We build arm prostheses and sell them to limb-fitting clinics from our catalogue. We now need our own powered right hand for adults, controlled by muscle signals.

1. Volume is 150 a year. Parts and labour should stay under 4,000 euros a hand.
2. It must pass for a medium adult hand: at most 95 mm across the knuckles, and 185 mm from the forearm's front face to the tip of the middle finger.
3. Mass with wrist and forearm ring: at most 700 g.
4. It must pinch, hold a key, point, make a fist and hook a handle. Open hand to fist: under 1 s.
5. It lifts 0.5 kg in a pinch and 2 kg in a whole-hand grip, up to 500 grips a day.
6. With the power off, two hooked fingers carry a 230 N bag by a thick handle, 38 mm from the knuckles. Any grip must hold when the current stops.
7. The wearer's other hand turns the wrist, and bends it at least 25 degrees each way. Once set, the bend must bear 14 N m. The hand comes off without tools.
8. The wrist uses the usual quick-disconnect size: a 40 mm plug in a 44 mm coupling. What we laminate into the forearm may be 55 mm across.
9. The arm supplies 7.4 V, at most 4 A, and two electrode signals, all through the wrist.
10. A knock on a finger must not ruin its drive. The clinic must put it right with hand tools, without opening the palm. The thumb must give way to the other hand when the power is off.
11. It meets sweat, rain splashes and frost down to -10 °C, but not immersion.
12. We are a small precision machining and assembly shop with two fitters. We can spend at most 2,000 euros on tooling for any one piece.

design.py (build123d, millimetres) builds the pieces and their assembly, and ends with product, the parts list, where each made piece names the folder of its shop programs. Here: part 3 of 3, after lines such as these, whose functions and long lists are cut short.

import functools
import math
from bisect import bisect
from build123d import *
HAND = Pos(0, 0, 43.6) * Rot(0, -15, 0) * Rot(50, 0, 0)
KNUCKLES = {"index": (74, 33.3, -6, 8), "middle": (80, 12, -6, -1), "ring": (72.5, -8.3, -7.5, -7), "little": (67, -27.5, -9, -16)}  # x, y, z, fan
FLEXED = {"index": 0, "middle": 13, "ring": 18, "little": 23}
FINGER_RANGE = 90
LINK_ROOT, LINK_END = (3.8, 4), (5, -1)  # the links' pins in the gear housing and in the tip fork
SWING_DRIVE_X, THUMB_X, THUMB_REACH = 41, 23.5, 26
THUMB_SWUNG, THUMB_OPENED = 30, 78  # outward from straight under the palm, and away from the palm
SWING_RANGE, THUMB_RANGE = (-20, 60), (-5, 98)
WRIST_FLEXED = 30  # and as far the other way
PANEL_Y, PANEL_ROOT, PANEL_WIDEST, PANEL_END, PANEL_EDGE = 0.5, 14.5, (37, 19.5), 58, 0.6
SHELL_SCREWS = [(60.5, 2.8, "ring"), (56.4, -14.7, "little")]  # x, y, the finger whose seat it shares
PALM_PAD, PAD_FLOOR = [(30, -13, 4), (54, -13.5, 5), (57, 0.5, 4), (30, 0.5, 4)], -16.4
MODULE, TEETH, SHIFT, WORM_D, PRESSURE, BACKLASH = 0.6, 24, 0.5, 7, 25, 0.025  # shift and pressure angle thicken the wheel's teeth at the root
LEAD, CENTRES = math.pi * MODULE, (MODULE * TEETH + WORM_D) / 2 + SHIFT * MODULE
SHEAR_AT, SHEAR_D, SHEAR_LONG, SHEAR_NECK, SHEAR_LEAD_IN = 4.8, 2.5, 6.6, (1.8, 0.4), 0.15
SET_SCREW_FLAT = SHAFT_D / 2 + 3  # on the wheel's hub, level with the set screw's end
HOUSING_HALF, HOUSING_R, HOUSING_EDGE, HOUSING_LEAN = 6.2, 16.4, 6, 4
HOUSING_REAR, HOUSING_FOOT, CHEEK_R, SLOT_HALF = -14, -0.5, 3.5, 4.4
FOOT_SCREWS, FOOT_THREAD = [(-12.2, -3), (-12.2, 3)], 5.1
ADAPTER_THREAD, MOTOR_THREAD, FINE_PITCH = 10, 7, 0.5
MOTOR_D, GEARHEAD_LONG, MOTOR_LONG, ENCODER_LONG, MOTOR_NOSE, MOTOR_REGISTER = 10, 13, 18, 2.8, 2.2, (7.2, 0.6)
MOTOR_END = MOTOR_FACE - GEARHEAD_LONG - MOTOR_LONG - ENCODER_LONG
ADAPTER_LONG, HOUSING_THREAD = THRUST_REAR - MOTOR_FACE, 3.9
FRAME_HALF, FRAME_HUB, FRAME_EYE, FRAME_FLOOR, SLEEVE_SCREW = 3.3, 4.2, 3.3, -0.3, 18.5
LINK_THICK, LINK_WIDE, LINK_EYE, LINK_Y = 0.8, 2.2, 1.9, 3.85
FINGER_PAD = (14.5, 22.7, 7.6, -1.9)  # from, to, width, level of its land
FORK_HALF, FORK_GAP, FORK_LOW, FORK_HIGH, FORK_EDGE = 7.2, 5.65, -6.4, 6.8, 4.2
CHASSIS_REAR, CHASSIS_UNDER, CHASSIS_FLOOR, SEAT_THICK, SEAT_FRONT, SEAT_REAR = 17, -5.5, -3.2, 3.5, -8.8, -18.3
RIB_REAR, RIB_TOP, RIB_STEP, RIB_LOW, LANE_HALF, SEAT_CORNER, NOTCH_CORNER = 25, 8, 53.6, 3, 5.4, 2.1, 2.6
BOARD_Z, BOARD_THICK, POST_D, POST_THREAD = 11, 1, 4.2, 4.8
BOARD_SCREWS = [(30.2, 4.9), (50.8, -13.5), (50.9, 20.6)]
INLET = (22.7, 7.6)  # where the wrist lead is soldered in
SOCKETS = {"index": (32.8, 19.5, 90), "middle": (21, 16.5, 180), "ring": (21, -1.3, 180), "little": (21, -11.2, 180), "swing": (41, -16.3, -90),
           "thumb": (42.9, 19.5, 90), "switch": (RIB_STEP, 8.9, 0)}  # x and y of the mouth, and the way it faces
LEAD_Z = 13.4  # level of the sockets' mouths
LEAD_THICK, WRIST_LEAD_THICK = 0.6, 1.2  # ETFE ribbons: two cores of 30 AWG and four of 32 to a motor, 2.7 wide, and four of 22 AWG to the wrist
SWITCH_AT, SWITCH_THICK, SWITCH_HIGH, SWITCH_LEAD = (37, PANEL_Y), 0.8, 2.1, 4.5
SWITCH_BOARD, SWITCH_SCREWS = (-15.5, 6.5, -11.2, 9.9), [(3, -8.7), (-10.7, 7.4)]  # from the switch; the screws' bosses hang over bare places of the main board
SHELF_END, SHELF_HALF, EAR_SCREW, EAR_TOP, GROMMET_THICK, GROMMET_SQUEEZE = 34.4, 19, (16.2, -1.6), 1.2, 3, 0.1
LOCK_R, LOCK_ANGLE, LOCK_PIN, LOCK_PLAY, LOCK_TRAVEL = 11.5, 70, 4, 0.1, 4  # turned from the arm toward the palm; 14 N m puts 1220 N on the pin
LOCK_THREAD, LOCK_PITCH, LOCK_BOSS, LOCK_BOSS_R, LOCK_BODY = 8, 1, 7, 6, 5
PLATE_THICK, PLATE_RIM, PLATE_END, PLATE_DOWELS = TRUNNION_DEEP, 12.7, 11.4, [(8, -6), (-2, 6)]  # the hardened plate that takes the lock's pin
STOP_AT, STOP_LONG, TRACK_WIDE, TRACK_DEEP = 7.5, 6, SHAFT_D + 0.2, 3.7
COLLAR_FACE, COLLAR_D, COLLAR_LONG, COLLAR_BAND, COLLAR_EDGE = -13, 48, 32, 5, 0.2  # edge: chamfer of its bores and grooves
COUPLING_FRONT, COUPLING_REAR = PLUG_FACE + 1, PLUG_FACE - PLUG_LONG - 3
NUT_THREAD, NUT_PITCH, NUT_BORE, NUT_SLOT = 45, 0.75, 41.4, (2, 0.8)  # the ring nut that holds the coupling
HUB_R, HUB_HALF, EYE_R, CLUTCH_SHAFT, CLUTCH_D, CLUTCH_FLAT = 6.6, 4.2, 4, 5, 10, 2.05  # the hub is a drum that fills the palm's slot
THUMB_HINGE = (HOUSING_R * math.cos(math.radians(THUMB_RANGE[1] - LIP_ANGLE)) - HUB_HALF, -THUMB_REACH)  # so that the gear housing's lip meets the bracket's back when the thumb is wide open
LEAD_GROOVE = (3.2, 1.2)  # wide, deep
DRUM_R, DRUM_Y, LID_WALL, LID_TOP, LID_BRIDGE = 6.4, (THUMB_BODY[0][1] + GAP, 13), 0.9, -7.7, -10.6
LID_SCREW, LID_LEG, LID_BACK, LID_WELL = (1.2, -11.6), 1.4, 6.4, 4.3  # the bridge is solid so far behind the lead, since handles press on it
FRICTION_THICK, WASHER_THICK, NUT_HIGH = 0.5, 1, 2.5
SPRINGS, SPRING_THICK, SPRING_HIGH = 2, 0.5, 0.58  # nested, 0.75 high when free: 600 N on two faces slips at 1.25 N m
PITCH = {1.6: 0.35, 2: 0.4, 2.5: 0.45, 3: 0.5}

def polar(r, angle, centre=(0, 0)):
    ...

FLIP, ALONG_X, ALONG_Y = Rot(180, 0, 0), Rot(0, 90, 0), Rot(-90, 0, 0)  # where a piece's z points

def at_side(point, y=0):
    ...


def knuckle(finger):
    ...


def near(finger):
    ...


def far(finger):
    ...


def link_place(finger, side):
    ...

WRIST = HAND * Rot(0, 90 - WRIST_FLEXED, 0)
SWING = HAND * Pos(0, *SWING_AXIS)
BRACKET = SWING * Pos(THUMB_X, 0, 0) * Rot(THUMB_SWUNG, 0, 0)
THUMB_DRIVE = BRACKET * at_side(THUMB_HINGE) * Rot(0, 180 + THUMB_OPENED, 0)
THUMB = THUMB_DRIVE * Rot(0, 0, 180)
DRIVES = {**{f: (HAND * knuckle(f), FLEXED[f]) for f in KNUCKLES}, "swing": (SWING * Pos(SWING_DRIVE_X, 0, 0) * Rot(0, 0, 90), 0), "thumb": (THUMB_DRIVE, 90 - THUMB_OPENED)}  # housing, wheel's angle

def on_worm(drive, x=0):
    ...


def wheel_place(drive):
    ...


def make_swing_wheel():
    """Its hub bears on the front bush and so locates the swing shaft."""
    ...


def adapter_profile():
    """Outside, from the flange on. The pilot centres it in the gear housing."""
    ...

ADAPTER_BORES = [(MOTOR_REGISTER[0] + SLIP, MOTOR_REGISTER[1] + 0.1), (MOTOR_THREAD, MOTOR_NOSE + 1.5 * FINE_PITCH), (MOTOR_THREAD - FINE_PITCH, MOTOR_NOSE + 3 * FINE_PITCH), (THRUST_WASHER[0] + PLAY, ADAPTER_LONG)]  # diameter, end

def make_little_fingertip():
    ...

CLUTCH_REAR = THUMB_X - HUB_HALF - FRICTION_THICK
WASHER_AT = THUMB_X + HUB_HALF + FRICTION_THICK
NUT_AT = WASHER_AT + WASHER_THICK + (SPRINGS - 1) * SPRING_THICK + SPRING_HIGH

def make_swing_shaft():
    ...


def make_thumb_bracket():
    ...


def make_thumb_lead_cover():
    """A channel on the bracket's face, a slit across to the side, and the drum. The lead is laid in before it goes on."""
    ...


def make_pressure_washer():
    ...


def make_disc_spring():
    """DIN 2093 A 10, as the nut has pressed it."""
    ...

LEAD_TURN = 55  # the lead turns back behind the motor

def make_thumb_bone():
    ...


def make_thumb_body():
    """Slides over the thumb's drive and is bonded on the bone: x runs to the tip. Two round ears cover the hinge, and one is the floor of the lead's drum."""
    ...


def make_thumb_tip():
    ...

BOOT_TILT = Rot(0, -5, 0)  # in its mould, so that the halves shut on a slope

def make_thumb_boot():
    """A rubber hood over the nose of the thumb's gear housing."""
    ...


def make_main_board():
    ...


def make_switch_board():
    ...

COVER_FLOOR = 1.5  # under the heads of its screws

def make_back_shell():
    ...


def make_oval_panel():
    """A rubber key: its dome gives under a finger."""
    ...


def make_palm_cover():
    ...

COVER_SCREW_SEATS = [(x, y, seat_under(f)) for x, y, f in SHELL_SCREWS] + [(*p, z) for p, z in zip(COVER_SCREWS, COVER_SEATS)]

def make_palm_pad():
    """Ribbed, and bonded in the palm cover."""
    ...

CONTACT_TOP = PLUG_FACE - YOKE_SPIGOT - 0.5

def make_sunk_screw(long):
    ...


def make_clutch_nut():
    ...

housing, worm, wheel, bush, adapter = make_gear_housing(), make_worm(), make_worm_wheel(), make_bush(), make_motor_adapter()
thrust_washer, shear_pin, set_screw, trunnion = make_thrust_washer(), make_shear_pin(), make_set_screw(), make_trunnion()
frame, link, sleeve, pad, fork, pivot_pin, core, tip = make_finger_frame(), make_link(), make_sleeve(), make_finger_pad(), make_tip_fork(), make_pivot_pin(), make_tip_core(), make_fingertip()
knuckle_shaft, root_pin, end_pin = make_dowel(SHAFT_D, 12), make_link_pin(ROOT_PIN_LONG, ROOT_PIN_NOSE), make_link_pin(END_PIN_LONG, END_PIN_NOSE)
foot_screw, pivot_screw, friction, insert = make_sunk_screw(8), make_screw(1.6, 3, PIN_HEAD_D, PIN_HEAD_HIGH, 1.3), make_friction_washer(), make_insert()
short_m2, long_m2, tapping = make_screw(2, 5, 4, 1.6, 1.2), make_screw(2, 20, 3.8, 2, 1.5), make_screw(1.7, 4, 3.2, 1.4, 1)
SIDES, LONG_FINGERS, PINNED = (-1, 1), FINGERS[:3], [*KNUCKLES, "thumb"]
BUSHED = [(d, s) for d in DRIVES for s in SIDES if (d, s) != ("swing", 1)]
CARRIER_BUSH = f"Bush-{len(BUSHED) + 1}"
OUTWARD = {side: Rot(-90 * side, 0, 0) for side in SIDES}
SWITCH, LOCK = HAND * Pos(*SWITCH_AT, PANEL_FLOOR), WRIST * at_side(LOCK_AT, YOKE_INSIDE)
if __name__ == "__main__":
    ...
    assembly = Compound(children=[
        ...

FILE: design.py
        *[place * Pos(*p, HOUSING_FOOT - SEAT_THICK) * FLIP * foot_screw for place, _ in DRIVES.values() for p in FOOT_SCREWS],  # Foot screw
        *[wheel_place(d) * wheel for d in PINNED],  # Worm wheel
        *[wheel_place(d) * Pos(0, 0, -6) * knuckle_shaft for d in PINNED],  # Knuckle shaft
        *[wheel_place(d) * Pos(SHEAR_AT, 0, 0) * shear_pin for d in PINNED],  # Shear pin
        *[wheel_place(d) * OUTWARD[-1] * Pos(0, 0, SET_SCREW_FLAT) * set_screw for d in PINNED],  # Set screw
        *[near(f) * frame for f in KNUCKLES],  # Finger frame
        *[link_place(f, s) * link for f in KNUCKLES for s in SIDES],  # Coupling link
        *[HAND * knuckle(f) * at_side(LINK_ROOT) * OUTWARD[s] * Pos(0, 0, HOUSING_HALF) * root_pin for f in KNUCKLES for s in SIDES],  # Link root pin
        *[near(f) * sleeve for f in KNUCKLES],  # Finger sleeve
        *[near(f) * Pos(SLEEVE_SCREW, 0, FINGER_PAD[3]) * FLIP * make_sunk_screw(5) for f in KNUCKLES],  # Sleeve screw
        *[near(f) * Pos(0, 0, FINGER_PAD[3]) * FLIP * pad for f in KNUCKLES],  # Finger pad
        *[far(f) * fork for f in KNUCKLES],  # Tip fork
        *[far(f) * at_side(LINK_END, FORK_HALF) * ALONG_Y * end_pin for f in KNUCKLES],  # Link end pin
        *[far(f) * Pos(0, FORK_HALF, 0) * OUTWARD[1] * pivot_pin for f in KNUCKLES],  # Pivot pin
        *[far(f) * Pos(0, -FORK_HALF, 0) * OUTWARD[-1] * pivot_screw for f in KNUCKLES],  # Pivot screw
        *[far(f) * core for f in LONG_FINGERS],  # Tip core
        *[far(f) * tip for f in LONG_FINGERS],  # Fingertip
        far("little") * make_little_fingertip(),  # Little fingertip-1
        wheel_place("swing") * make_swing_wheel(),  # Swing wheel-1
        SWING * ALONG_X * make_swing_shaft(),  # Swing shaft-1
        *[SWING * Pos(x, 0, 0) * ALONG_X * friction for x in (CLUTCH_REAR, THUMB_X + HUB_HALF)],  # Friction washer
        SWING * Pos(WASHER_AT, 0, 0) * ALONG_X * Rot(0, 0, 90) * make_pressure_washer(),  # Pressure washer-1
        *[SWING * Pos(WASHER_AT + WASHER_THICK + k * SPRING_THICK, 0, 0) * ALONG_X * make_disc_spring() for k in range(SPRINGS)],  # Disc spring
        SWING * Pos(NUT_AT, 0, 0) * ALONG_X * make_clutch_nut(),  # Clutch nut-1
        BRACKET * make_thumb_bracket(),  # Thumb bracket-1
        BRACKET * make_thumb_lead_cover(),  # Thumb lead cover-1
        THUMB * make_thumb_bone(),  # Thumb bone-1
        THUMB * make_thumb_body(),  # Thumb body-1
        THUMB * make_thumb_tip(),  # Thumb tip-1
        THUMB_DRIVE * BOOT_TILT.inverse() * make_thumb_boot(),  # Thumb boot-1
        HAND * Pos(0, 0, BOARD_Z) * make_main_board(),  # Main board-1
        *[HAND * Pos(*p, BOARD_Z + BOARD_THICK) * short_m2 for p in BOARD_SCREWS],  # Pan screw
        *[HAND * Pos(x, y, z - COVER_FLOOR) * FLIP * short_m2 for x, y, z in COVER_SCREW_SEATS[2:]],  # Pan screw
        BRACKET * at_side(LID_SCREW, FRAME_HALF + LID_LEG) * ALONG_Y * short_m2,  # Pan screw
        HAND * make_back_shell(),  # Back shell-1
        *[HAND * Pos(x, y, RIB_LOW) * FLIP * insert for x, y, _ in SHELL_SCREWS],  # Shell insert
        *[HAND * Pos(x, y, z - COVER_FLOOR) * FLIP * long_m2 for x, y, z in COVER_SCREW_SEATS[:2]],  # Shell screw
        SWITCH * make_switch_board(),  # Switch board-1
        *[SWITCH * Pos(*p, SWITCH_THICK) * tapping for p in SWITCH_SCREWS],  # Switch screw
        HAND * make_oval_panel(),  # Oval panel-1
        HAND * make_palm_cover(),  # Palm cover-1
        HAND * Pos(0, 0, PAD_FLOOR) * make_palm_pad(),  # Palm pad-1
    ])

    def spot(place, *point):
        return list((place * Pos(*point)).position)

    def way(place, *vector):
        return list(((place * Pos(*vector)).position - place.position).normalized())

    def copies(name, *numbers):
        return [f"{name}-{n}" for n in numbers]

    def put(names, place=HAND, vector=None, travel=20, **more):
        return {"put": [names] if isinstance(names, str) else names, **({"from": way(place, *vector), "travel": travel} if vector else {}), **more}

    def hinge(name, on, moves, place, axis=(0, 1, 0), **more):
        return {"name": name, "type": "hinge", "on": on, "moves": moves, "at": spot(place, 0, 0, 0), "axis": way(place, *axis), **more}

    def made(name, material, finish, **more):
        return name, {"folder": name.lower().replace(" ", "_"), "material": material, "finish": finish, **more}

    def thread(male, d, pitch, start, end):
        return {"male": male, "d": d, "pitch": pitch, "from": start, "to": end}

    ALLOY, BRONZE, STAINLESS, NITRILE = "aluminium 7075-T6", "phosphor bronze", "stainless steel 303", "rubber NBR"
    MATTE, RUBBER, ANODISED = "#1d1c1c paint", "black rubber", "black anodised"
    GEARMOTOR = "planetary gear motor 10 mm, coreless, 7.4 V, two stages 36:1, 560 rpm, 0.1 N m at 1 A, Hall encoder"
    WRIST_UNIT, CONTACTS, PLUNGER = "quick-disconnect wrist unit 40 mm with ball lock and ratchet", "coaxial wrist slip ring 4 poles 12 V 5 A, with keyed plugs", "short index plunger M8x1 with spring, hardened pin 4 for 5 kN in shear, travel 4"
    pieces = dict([
        made("Back shell", "PA12", MATTE), made("Palm cover", "PA12", MATTE), made("Finger sleeve", "PA12", MATTE), made("Thumb body", "PA12", MATTE),
        made("Thumb lead cover", "PA12", MATTE), made("Wheel guard", "PA12", "black plastic"), made("Tip core", "PA12", "white plastic"),
        *(made(name, NITRILE, RUBBER) for name in ("Oval panel", "Fingertip", "Little fingertip", "Thumb tip", "Thumb boot", "Finger pad", "Palm pad", "Neck ring", "Neck grommet")),
        made("Gear housing", ALLOY, "polished aluminium", threads=[thread(False, ADAPTER_THREAD, FINE_PITCH, [HOUSING_REAR, 0, CENTRES], [HOUSING_REAR + HOUSING_THREAD, 0, CENTRES])]),
        made("Motor adapter", BRONZE, "bronze", threads=[thread(True, ADAPTER_THREAD, FINE_PITCH, *([0, 0, z] for _, z in adapter_profile()[4:6])),
                                                         thread(False, MOTOR_THREAD, FINE_PITCH, *([0, 0, z] for _, z in ADAPTER_BORES[:2]))]),
        *(made(name, "bronze CuAl10", "bronze") for name in ("Worm wheel", "Swing wheel")),  # drawn bar of CuAl10Ni5Fe4 (CW307G R740)
        made("Worm", "stainless steel 420", "stainless steel"), made("Bush", BRONZE, "bronze"), made("Nose bush", BRONZE, "bronze"), made("Thrust washer", BRONZE, "bronze"), made("Shear pin", "brass C360", "brass"),
        *(made(name, "stainless steel 420", "stainless steel") for name in ("Link root pin", "Link end pin", "Wrist trunnion")), made("Thumb bone", ALLOY, ANODISED),
        made("Finger frame", ALLOY, "aluminium"), made("Coupling link", "stainless spring steel 301", "stainless steel"), made("Tip fork", "stainless steel 316", "polished stainless steel"),
        made("Pivot pin", "stainless steel 420", "polished stainless steel"), made("Chassis", ALLOY, "aluminium"), made("Thumb carrier", ALLOY, "aluminium"), made("Thumb bracket", ALLOY, ANODISED),
        made("Swing shaft", "stainless steel 420", "stainless steel"), made("Friction washer", "phenolic laminate", "brown plastic"), made("Pressure washer", "stainless spring steel 301", "stainless steel"),
        made("Wrist platform", ALLOY, ANODISED), made("Wrist yoke", ALLOY, "polished aluminium"), made("Lock plate", "stainless steel 420", "blackened steel"),
        made("Collar", "aluminium 6061-T6", "aluminium", threads=[thread(False, NUT_THREAD, NUT_PITCH, [0, 0, COLLAR_FACE - COLLAR_EDGE], [0, 0, COUPLING_FRONT])]),
        made("Ring nut", STAINLESS, "stainless steel", threads=[thread(True, NUT_THREAD, NUT_PITCH, [0, 0, COLLAR_FACE], [0, 0, COUPLING_FRONT])]),
        made("Main board", "FR4", "green plastic"), made("Switch board", "FR4", "green plastic")])
    pieces.update({
        "Gearmotor": {"bought": GEARMOTOR, "material": "steel", "finish": "steel", "grams": 14, "threads": [thread(True, MOTOR_THREAD, FINE_PITCH, [0, 0, MOTOR_REGISTER[1]], [0, 0, MOTOR_NOSE])]},
        "Gearmotor shaft": {"bought": GEARMOTOR, "material": "steel", "finish": "steel", "grams": 0.2},
        "Wrist plug": {"bought": WRIST_UNIT, "material": "stainless steel", "finish": "stainless steel", "grams": 52},
        "Wrist coupling": {"bought": WRIST_UNIT, "material": "hardened steel", "finish": "nickel steel", "grams": 38},
        "Contact socket": {"bought": CONTACTS, "material": "plastic", "finish": "black plastic", "grams": 3}, "Contact pin": {"bought": CONTACTS, "material": "plastic", "finish": "black plastic", "grams": 4},
        "Wrist lock body": {"bought": PLUNGER, "material": "stainless steel", "finish": "stainless steel", "grams": 5, "threads": [thread(True, LOCK_THREAD, LOCK_PITCH, [0, 0, 0], [0, 0, -LOCK_BOSS])]},
        "Wrist lock pin": {"bought": PLUNGER, "material": "hardened steel", "finish": "black plastic", "grams": 2.3},
        **{name: {"bought": f"hardened dowel pin 3 m6 x {long}, stainless steel C1, ISO 8734", "material": "hardened stainless steel", "finish": "ground steel", "grams": round(0.055 * long, 2)}
           for name, long in (("Knuckle shaft", 12), ("Stop pin", STOP_LONG), ("Plate dowel", 2 * PLATE_THICK))},
        "Shim": {"bought": "shim ring 4 x 8 x 0.5, steel, DIN 988", "material": "steel strip, cold rolled", "finish": "steel", "grams": 0.15},
        "Foot screw": {"bought": "ISO10642 M2x8"}, "Sleeve screw": {"bought": "ISO10642 M2x5"}, "Chassis screw": {"bought": "ISO7380 M2.5x6"}, "Carrier screw": {"bought": "ISO7380 M2.5x12"},
        "Wrist screw": {"bought": "ISO7380 M3x10"}, "Plug screw": {"bought": "ISO4762 M2.5x8"}, "Shell screw": {"bought": "ISO4762 M2x20"}, "Pan screw": {"bought": "ISO7045 M2x5"},
        "Switch screw": {"bought": "TAPPING 1.7x4"}, "Shell insert": {"bought": "INSERT M2x3"}, "Clutch nut": {"bought": "ISO4035 M5x0.5"}, "Set screw": {"bought": "ISO4026 M2x3"},
        "Pivot screw": {"bought": "ultra low head screw M1.6x3, A2", "material": "stainless steel", "finish": "polished stainless steel", "grams": 0.1, "threads": [thread(True, 1.6, PITCH[1.6], [0, 0, 0], [0, 0, -3])]},
        "Disc spring": {"bought": "disc spring DIN 2093 A 10x5.2x0.5", "material": "spring steel", "finish": "blackened steel", "grams": 0.22, "flexible": True}})

    bodies = {"collar": ["Collar-1", "Wrist coupling-1", "Contact pin-1", "Ring nut-1"],
              "wrist": ["Wrist plug-1", "Contact socket-1", "Wrist yoke-1", "Neck ring-1", *copies("Plug screw", 1, 2, 3, 4), "Wrist lock body-1", "Stop pin-1"],
              "lock pin": ["Wrist lock pin-1"],
              "palm": ["Wrist platform-1", "Lock plate-1", "Neck grommet-1", "Chassis-1", "Thumb carrier-1", "Main board-1", "Switch board-1", "Back shell-1", "Oval panel-1", "Palm cover-1", "Palm pad-1", CARRIER_BUSH,
                       *copies("Chassis screw", 1, 2, 3, 4), *copies("Pan screw", 1, 2, 3, 4, 5), *(c for name in ("Plate dowel", "Wrist trunnion", "Wrist screw", "Carrier screw", "Shell insert", "Shell screw", "Switch screw") for c in copies(name, 1, 2))],
              "thumb root": ["Swing shaft-1", "Swing wheel-1", "Friction washer-1", "Friction washer-2", "Pressure washer-1", "Disc spring-1", "Disc spring-2", "Clutch nut-1", "Thumb bracket-1",
                             "Worm wheel-5", "Knuckle shaft-5", "Shear pin-5", "Set screw-5", "Thumb lead cover-1", "Pan screw-6"],
              "thumb": ["Thumb bone-1", "Thumb body-1", "Thumb tip-1", "Thumb boot-1"]}
    SWING_ENDS, THUMB_ENDS = [a - THUMB_SWUNG for a in SWING_RANGE], [a - THUMB_OPENED for a in THUMB_RANGE]
    joints = [hinge("wrist turn", "collar", "wrist", WRIST, (0, 0, 1), holds_by=["Wrist plug-1", "Wrist coupling-1"]),
              {"name": "wrist lock", "type": "slide", "on": "wrist", "moves": "lock pin", "at": spot(LOCK, 0, 0, 0), "axis": way(LOCK, 0, 1, 0), "range": [0, LOCK_TRAVEL],
               "holds_by": "hand"},  # a hand pulls it, and the bought plunger's own spring pushes it home and keeps it there
              hinge("wrist flexion", "wrist", "palm", HAND, range=[-2 * WRIST_FLEXED, 0], after={"wrist lock": LOCK_TRAVEL}, holds_by=["Wrist lock pin-1", "Lock plate-1"]),
              hinge("thumb swing", "palm", "thumb root", SWING, (1, 0, 0), range=SWING_ENDS),
              hinge("thumb flexion", "thumb root", "thumb", THUMB_DRIVE, range=THUMB_ENDS)]
    # Nothing moves at switch-on: the controller takes the six encoder counts that it wrote to its flash when the supply fell, and the worms have held since.
    # A drive checks its zero on its metal stop, at a third of its current, only while the wearer calls it fully open, and the swing whenever it is called to an end, since its clutch may have slipped.
    stops = [*({"joint": "wrist flexion", "at": a, "between": ["Wrist platform-1", "Stop pin-1"]} for a in (-2 * WRIST_FLEXED, 0)),
             *({"joint": "thumb swing", "at": a, "between": ["Thumb bracket-1", "Thumb carrier-1"]} for a in SWING_ENDS),
             {"joint": "thumb flexion", "at": THUMB_ENDS[1], "between": ["Gear housing-6", "Thumb bracket-1"]},
             *({"joint": f"{f} knuckle", "at": -FLEXED[f], "between": [f"Finger frame-{n}", f"Gear housing-{n}"]} for n, f in enumerate(KNUCKLES, 1))]
    joins = [["Contact pin-1", "Wrist coupling-1", "press"], ["Contact socket-1", "Wrist plug-1", "press"], ["Neck ring-1", "Wrist yoke-1", "glue"],
             ["Stop pin-1", "Wrist yoke-1", "press"], ["Neck grommet-1", "Wrist platform-1", "press"], [CARRIER_BUSH, "Thumb carrier-1", "press"], ["Oval panel-1", "Back shell-1", "glue"], ["Palm pad-1", "Palm cover-1", "glue"],
             ["Thumb tip-1", "Thumb body-1", "glue"], ["Thumb boot-1", "Gear housing-6", "glue"], ["Thumb body-1", "Thumb bone-1", "glue"], ["Shear pin-5", "Thumb bracket-1", "press"],
             ["Lock plate-1", "Wrist platform-1", "glue"], *([dowel, "Wrist platform-1", "press"] for dowel in copies("Plate dowel", 1, 2)),
             *([insert, "Back shell-1", "press"] for insert in copies("Shell insert", 1, 2))]  # the knurled inserts are sunk in hot
    # Glue is retaining compound on the lock plate and its dowels, epoxy on the wheel guards, the thumb's bone and the tip cores, and contact adhesive on rubber. Pressed bushes are reamed in line by hand.
    # Every metal thread has thread lock: screws, motor adapters, gearmotor noses, the ring nut, the plunger and the clutch nut, which is set on a torque gauge.
    # Worms and thrust washers get a film of stiff, food-grade PTFE grease. Both boards are varnished against sweat.
    loops, couples, drives, modules = [], [], [], {}

    for n, (name, (place, _)) in enumerate(DRIVES.items(), 1):
        joint, carrier = {"swing": ("thumb swing", "palm"), "thumb": ("thumb flexion", "thumb")}.get(name, (f"{name} knuckle", "palm"))
        thrust, nose = f"Thrust washer-{n}", f"Nose bush-{n}"
        guards = [f"Wheel guard-{PINNED.index(name) + 1}"] if name in PINNED else []
        bushes = {f"Bush-{k}": s for k, (d, s) in enumerate(BUSHED, 1) if d == name}
        case, screw, engine = f"Gear housing-{n}", f"Worm-{n}", [f"Gearmotor-{n}", f"Gearmotor shaft-{n}"]
        bodies[carrier] += [case, *bushes, *guards, thrust, nose, f"Motor adapter-{n}", engine[0], *copies("Foot screw", 2 * n - 1, 2 * n)]
        bodies[f"{name} worm"] = [screw, f"Shim-{n}", engine[1]]
        joins += [[b, case, "press"] for b in (*bushes, nose)] + [[g, case, "glue"] for g in guards]
        joints.append(hinge(f"{name} worm", carrier, f"{name} worm", on_worm(name), (0, 0, 1)))
        couples.append({"follows": f"{name} worm", "drive": joint, "ratio": -TEETH if name in KNUCKLES else TEETH, "between": [screw, {"swing": "Swing wheel-1", "thumb": "Worm wheel-5"}.get(name, f"Worm wheel-{n}")]})
        drives.append({"joint": joint, "by": engine, "rated": 0.32, "peak": 0.7, "speed": 120})  # 24:1 at 29% with the thrust washer's friction, the motor at 17,300 rpm; the lead of 4.9 degrees and the washer lock it
        modules[name] = [put(case), *(put(b, place, (0, s, 0), 8) for b, s in bushes.items()), put(nose, place, (-1, 0, 0), 25), *(put(g, place, (0, 0, -1), 15) for g in guards),
                         {"group": f"{name} worm set", "steps": [put(screw), put(f"Shim-{n}", place, (-1, 0, 0), 8), put(thrust, place, (-1, 0, 0), 8)]},
                         put(f"@{name} worm set", place, (-1, 0, 0), 25), put(f"Motor adapter-{n}", place, (-1, 0, 0), 8), put(engine, place, (-1, 0, 0), 10)]

    for n, finger in enumerate(KNUCKLES, 1):
        root, inner, outer = HAND * knuckle(finger), near(finger), far(finger)
        links, root_pins = copies("Coupling link", 2 * n - 1, 2 * n), copies("Link root pin", 2 * n - 1, 2 * n)
        bone, gear, shaft, fuse, grub, cover, cover_screw, cushion, yoke, link_pin, pivot, pivot_end = (
            f"{piece}-{n}" for piece in ("Finger frame", "Worm wheel", "Knuckle shaft", "Shear pin", "Set screw", "Finger sleeve", "Sleeve screw", "Finger pad", "Tip fork", "Link end pin", "Pivot pin", "Pivot screw"))
        ends = [f"Tip core-{n}", f"Fingertip-{n}"] if finger in LONG_FINGERS else ["Little fingertip-1"]
        bodies["palm"] += root_pins
        bodies.update({finger: [bone, gear, shaft, fuse, grub, cover, cover_screw, cushion], f"{finger} tip": [yoke, link_pin, pivot, pivot_end, *ends]})
        joints += [hinge(f"{finger} knuckle", "palm", finger, root, range=[-FLEXED[finger], FINGER_RANGE - FLEXED[finger]],
                         after={"wrist flexion": 0}),
                   hinge(f"{finger} middle joint", finger, f"{finger} tip", outer)]
        for k, (side, strap) in enumerate(zip(SIDES, links), 1):
            bodies[f"{finger} link {k}"] = [strap]
            joints.append(hinge(f"{finger} link {k}", "palm", f"{finger} link {k}", root * at_side(LINK_ROOT, side * LINK_Y)))
            loops.append({"between": [f"{finger} link {k}", f"{finger} tip"], "at": spot(outer * at_side(LINK_END), 0, side * LINK_Y, 0), "axis": way(outer, 0, 1, 0)})
        joins += [[fuse, bone, "press"], [link_pin, yoke, "press"], [cushion, cover, "glue"], *([pin, f"Gear housing-{n}", "press"] for pin in root_pins),
                  *([a, b, "glue"] for a, b in zip(ends, [yoke, *ends]))]
        modules[finger] += [put(links, root, (0.7, 0, -1)), *(put(pin, root, (0, s, 0), 6) for pin, s in zip(root_pins, SIDES)),
                            {"group": f"{finger} frame", "steps": [put(bone), put(gear, inner, (-1, 0, 0)), put(fuse, root, (0, 1, 0), 8)]},
                            put(f"@{finger} frame", root, (0, 0, -1)), put(shaft, root, (0, 1, 0), 15), put(grub, inner, (0, 0, -1), 6),
                            put(cover, inner, (1, 0, 0), 45), put(cover_screw, inner, (0, 0, -1), 8), put(cushion, inner, (0, 0, -1), 5),
                            put(yoke, outer, (1, 0, 0)), put(link_pin, outer, (0, 1, 0), 16), put(pivot, outer, (0, 1, 0), 16), put(pivot_end, outer, (0, -1, 0), 5), *(put(end, outer, (1, 0, 0), 25) for end in ends)]

    modules["thumb"] += [put("Thumb bone-1", THUMB, (0, 0, -1), 8), put(copies("Foot screw", 11, 12), THUMB, (0, 0, -1), 8),  # the lead is laid over the bone and along the housing's side
                         put("Thumb body-1", THUMB, (1, 0, 0), 55), put("Thumb tip-1", THUMB, (1, 0, 0), 45), put("Thumb boot-1", THUMB, (0, 0, 1))]
    order = [put("Collar-1"), {"group": "coupling", "steps": [put("Wrist coupling-1"), put("Contact pin-1", WRIST, (0, 0, -1), 25)]}, put("@coupling", WRIST, (0, 0, 1), 35), put("Ring nut-1", WRIST, (0, 0, 1), 8),

             {"group": "hand", "steps": [
                 put("Chassis-1"), put("Wrist platform-1", HAND, (-1, 0, 0), 25), put(copies("Chassis screw", 1, 2), HAND, (0, 0, 1)), put(copies("Plate dowel", 1, 2), HAND, (0, 1, 0), 8), put("Lock plate-1", HAND, (0, 1, 0), 8),
                 {"group": "thumb base", "steps": [
                     put("Thumb carrier-1"), put(CARRIER_BUSH, HAND, (-1, 0, 0), 6),
                     {"group": "clutch", "steps": [put("Swing shaft-1"), *(put(name, HAND, (1, 0, 0), 35) for name in (
                         "Friction washer-1", "Thumb bracket-1", "Friction washer-2", "Pressure washer-1", "Disc spring-1", "Disc spring-2", "Clutch nut-1"))]},
                     put("@clutch", HAND, (1, 0, 0), 40),
                     {"group": "swing drive", "steps": [*modules["swing"], put("Swing wheel-1", HAND, (0, 0, -1))]},
                     put("@swing drive", HAND, (1, 0, 0)), put(copies("Foot screw", 9, 10), HAND, (0, 0, -1), 8)]},
                 put("@thumb base", HAND, (0, 0, -1), 30), put(copies("Carrier screw", 1, 2), HAND, (0, 0, 1), 25),
                 put("Palm cover-1", HAND, (0, 0, -1), 50), put(copies("Pan screw", 4, 5), HAND, (0, 0, -1), 30), put("Palm pad-1", HAND, (0, 0, -1), 5),
                 put("Worm wheel-5", BRACKET, (0, 0, -1)), put("Shear pin-5", BRACKET, (0, 1, 0), 8),
                 {"group": "thumb", "steps": modules["thumb"]}, put("@thumb", THUMB, (0, 0, 1)), put("Knuckle shaft-5", THUMB, (0, 1, 0), 15), put("Set screw-5", BRACKET, (1, 0, 0), 6),
                 put("Thumb lead cover-1", BRACKET, (0, 1, 0), 22), put("Pan screw-6", BRACKET, (0, 1, 0), 8),  # with the lead in it; the rest of the lead drops in from above through the open end of the palm cover's slot
                 *(step for n, f in enumerate(KNUCKLES, 1)
                   for step in ({"group": f"{f} finger", "steps": modules[f]}, put(f"@{f} finger", HAND * knuckle(f), (0.7, 0, 1), 35), put(copies("Foot screw", 2 * n - 1, 2 * n), HAND, (0, 0, -1), 25))),
                 put("Main board-1", HAND, (0, 0, 1), 10), put(copies("Pan screw", 1, 2, 3), HAND, (0, 0, 1), 8),  # the wrist lead's plug is first passed out through the open neck; then the motors' leads are plugged in
                 put("Neck grommet-1", path=[[s * v for v in way(HAND, *move)] for s, move in ((GROMMET_THICK + 0.2, (1, 0, 0)), (25, (0, 0, 1)))]),  # slipped over the lead by its slit
                 {"group": "back", "steps": [put("Back shell-1"), put(copies("Shell insert", 1, 2), HAND, (0, 0, -1), 8), put("Switch board-1", HAND, (0, 0, 1), 8), put(copies("Switch screw", 1, 2), HAND, (0, 0, 1), 8),
                                             put("Oval panel-1", HAND, (0, 0, 1), 8)]},
                 put("@back", HAND, (0, 0, 1), 35), put(copies("Shell screw", 1, 2), HAND, (0, 0, -1), 30),  # the switch's lead is plugged in while the shell is still lifted
                 put(copies("Chassis screw", 3, 4), HAND, (-1, 0, 0), 8),
                 {"group": "wrist", "steps": [put("Wrist yoke-1"), put("Neck ring-1", WRIST, (0, 0, 1)), put("Stop pin-1", HAND, (0, -1, 0), 8), put("Wrist plug-1", WRIST, (0, 0, -1)), put(copies("Plug screw", 1, 2, 3, 4), WRIST, (0, 0, -1), 25)]},
                 put("@wrist", WRIST, (0, 0, -1), 25), *(put(name, HAND, (0, s, 0), 14) for n, s in enumerate(SIDES) for name in (f"Wrist trunnion-{1 + n}", f"Wrist screw-{1 + n}")),
                 put(["Wrist lock body-1", "Wrist lock pin-1"], HAND, (0, 1, 0), 10),
                 put("Contact socket-1", WRIST, (0, 0, -1))]},  # the wrist lead's spare turn lets its plug hang out of the bore to be plugged on
             put("@hand", WRIST, (0, 0, 1), 30)]

    def lead(*corners, thick=LEAD_THICK):
        """A flat lead that rounds the corners (body, point): it touches the middle of each leg, and hangs free from one body to the next."""
        legs = [(body, a, b) for (body, a), (other, b) in zip(corners, corners[1:]) if body == other]
        shares = [0, *[0.5] * (len(legs) - 2), 1]
        return {"d": thick, "finish": "grey plastic", "through": [[body, list(a + (b - a) * share), list((b - a).normalized())] for (body, a, b), share in zip(legs, shares)]}

    def on(body, place, *points):
        return [(body, (place * Pos(*p)).position) for p in points]

    def plugged(name, ahead, *points):
        x, y, facing = SOCKETS[name]
        return on("palm", HAND, *points, (*polar(ahead, facing, (x, y)), LEAD_Z), (x, y, LEAD_Z))

    def from_motor(name, ahead, body="palm"):
        return on(body, on_worm(name, MOTOR_END), (0, 0, 0), (0, 0, -ahead))

    # Rails: 7.4 V, 3 A from the arm's two lithium cells, through the wrist's slip ring and the wrist lead (plus, minus, two electrodes) to the main board, its fuse and reverse guard; 3.3 V, 60 mA from the board's regulator.
    # Each gear motor takes 1 A at most from one half of a DRV8833 (index and middle U2, ring and little U3, thumb and swing U4); its Hall encoder takes 3.3 V and goes to two interrupt inputs, in the same six-core lead.
    # All six run free together; the controller tightens three at a time, while the worms hold the others.
    # The inlet's 4 A fuse lies under what slip ring (5 A) and wrist lead (7 A) bear; ahead of it, the cells' own guard in the arm cuts a short circuit.
    # A diode and a 47 uF store keep the regulator up for 1.5 ms after the supply has gone; the controller needs 0.3 ms to see that and save its counts.
    # The second electrode's line is also the prosthetist's serial line, for thresholds and grip sets.
    # The push switch under the oval panel goes to a wake input by the switch lead, which also feeds the beeper for grip changes and low cells. The battery switch of the arm stops everything; the worms then hold the grip.
    SPARE_TURN = [(-9.5, 2.5, -2), (-6.5, 3.8, 3), (-3.5, -1.5, 4.2), (-1, -4, -1.5), (1.5, 1.5, -4), (6, 3.5, 0)]  # in the neck, in a braided sleeve
    COIL_Y, LID_X = (sum(DRUM_Y) - LID_WALL) / 2, HUB_HALF + LEAD_GROOVE[1] / 2
    cables = [lead(*on("wrist", WRIST, (0, 0, CONTACT_TOP + 2), (0, 0, COLLAR_FACE - 1)), *on("palm", HAND, *SPARE_TURN, (11.5, 0, 0), (17, 0, 0), (*INLET, 3), (*INLET, BOARD_Z)), thick=WRIST_LEAD_THICK),
              lead(*from_motor("index", 4), *plugged("index", 4.5, (21.3, 23.4, 12), (28, 23.8, 12.4))),
              lead(*from_motor("middle", 14), *plugged("middle", 5)), lead(*from_motor("ring", 7.5), *plugged("ring", 5)), lead(*from_motor("little", 4.8), *plugged("little", 5.5)),
              lead(*from_motor("swing", 4.4), *plugged("swing", 6, (41, -27.6, 6))),
              lead(*from_motor("thumb", LEAD_TURN + MOTOR_END - 0.8, "thumb"),
                   *on("thumb", THUMB, *((x, 0, 5.1) for x in (LEAD_TURN - 0.8, 48, 36, 32)), (27, -2, 5.1), (22.5, -4.2, 4), (17.5, -6.7, 1.8), (13.5, -6.7, 1.8), (2.6, -6.7, 1.8), (-1.2, -6.7, 1.6),
                       *((x, -COIL_Y, z) for x, z in ((-1.2, 1.6), (2.6, 1.6), *(polar(3.1 + 0.25 * k, -35 - 60 * k) for k in range(4))))),
                   *on("thumb root", BRACKET, *((x, COIL_Y, z) for x, z in (polar(4.5 + 0.25 * k, 210 + 60 * k, THUMB_HINGE) for k in range(3))),
                       *((LID_X, y, z) for y, z in ((COIL_Y, 5 - THUMB_REACH), (COIL_Y, -17), (4.5, -13.2), (0, -13.2), (0, -10), (0, -6.2))), (8.6, 0, -6.2), (8.6, 4, -6.2)),
                   *plugged("thumb", 4.7, (32.1, 36.5, -19), (32.1, 35.5, -11), (30, 30, -7.3), (18, 28, -7.3), (18, 24, 1), (19, 23.5, 11.3), (33, 24, 11.3))),  # its cores are parted in the cover; a loose bow beside the clutch
              lead(*on("palm", SWITCH, (SWITCH_LEAD, 0, 0), (SWITCH_LEAD, 0, -2.2), (0.3, 0, -2.2)),  # the hairpin over the main board lets the back shell rise 50 mm
                   *plugged("switch", 3.6, (31.5, PANEL_Y, 14.2), (27, PANEL_Y, 14.2), (27, -4.2, 14.2), (31.5, -4.2, 14.2), (50, -4.2, 14.2), (RIB_STEP + 3.6, -2, LEAD_Z), (RIB_STEP + 3.6, 4.4, LEAD_Z)))]

    def fingers_at(*angles):
        return {f"{f} knuckle": a - FLEXED[f] for f, a in zip(KNUCKLES, angles)}

    def thumb_at(swung, opened):
        return {"thumb swing": swung - THUMB_SWUNG, "thumb flexion": opened - THUMB_OPENED}

    product = {
        "name": "Myoelectric prosthetic hand", "yearly": 150, "part_of": "arm prosthesis", "stands": False, "mounted": ["Collar-1"],
        "pieces": pieces, "bodies": bodies, "joins": joins, "joints": joints, "stops": stops, "loops": loops, "couples": couples, "drives": drives, "cables": cables, "order": order,
        "tools": [{"on": "Fingertip-1", "at": spot(far("index"), 33, 0, -3.3), "payload_kg": 0.5}, {"on": "Thumb tip-1", "at": spot(THUMB, 79, 0, 6.3), "payload_kg": 0.5},  # in a pinch
                  {"on": "Palm pad-1", "at": spot(HAND, 50, -6, PAD_FLOOR - 2), "payload_kg": 2}],  # in a power grip
        "tolerances": {"together": [["Worm wheel", "Finger frame"], ["Worm wheel", "Thumb bracket"]]},  # each is reamed alone, and a hand reamer is run through both before the shear pin is set
        "show": [{"move": {**fingers_at(0, 0, 0, 0), **thumb_at(18, 45)}, "seconds": 0.7},
                 {"move": {**fingers_at(32, 20, 88, 88), **thumb_at(18, 4)}, "seconds": 1.2},  # a pinch
                 {"move": {**fingers_at(0, 0, 0, 0), **thumb_at(58, 60), "wrist turn": 45}, "seconds": 1.3},
                 {"move": fingers_at(60, 88, 88, 88), "seconds": 0.9}, {"move": thumb_at(58, -2), "seconds": 0.6},  # a fist, and a key held on the index finger's side
                 {"move": thumb_at(THUMB_SWUNG, THUMB_OPENED), "seconds": 0.8}, {"move": {**fingers_at(*FLEXED.values()), "wrist turn": 0}, "seconds": 0.8}],
        "carries": [{"on": [f"Finger sleeve-{n}" for n in (1, 2, 3, 4)], "newtons": 230, "way": way(HAND, 1, 0, 0)}],
        "spec": {"grams": 540, "volts": 7.4,  # The mass is an estimate: 480 g for hand and wrist, 60 g for collar and coupling.
                 "loads": [{"joint": "middle knuckle", "newton_metres": 4.4}, {"joint": "wrist flexion", "newton_metres": 14}]}}  # the 230 N as a bag with a thick handle on two hooked fingers, 38 mm from the knuckles, with the wrist bent
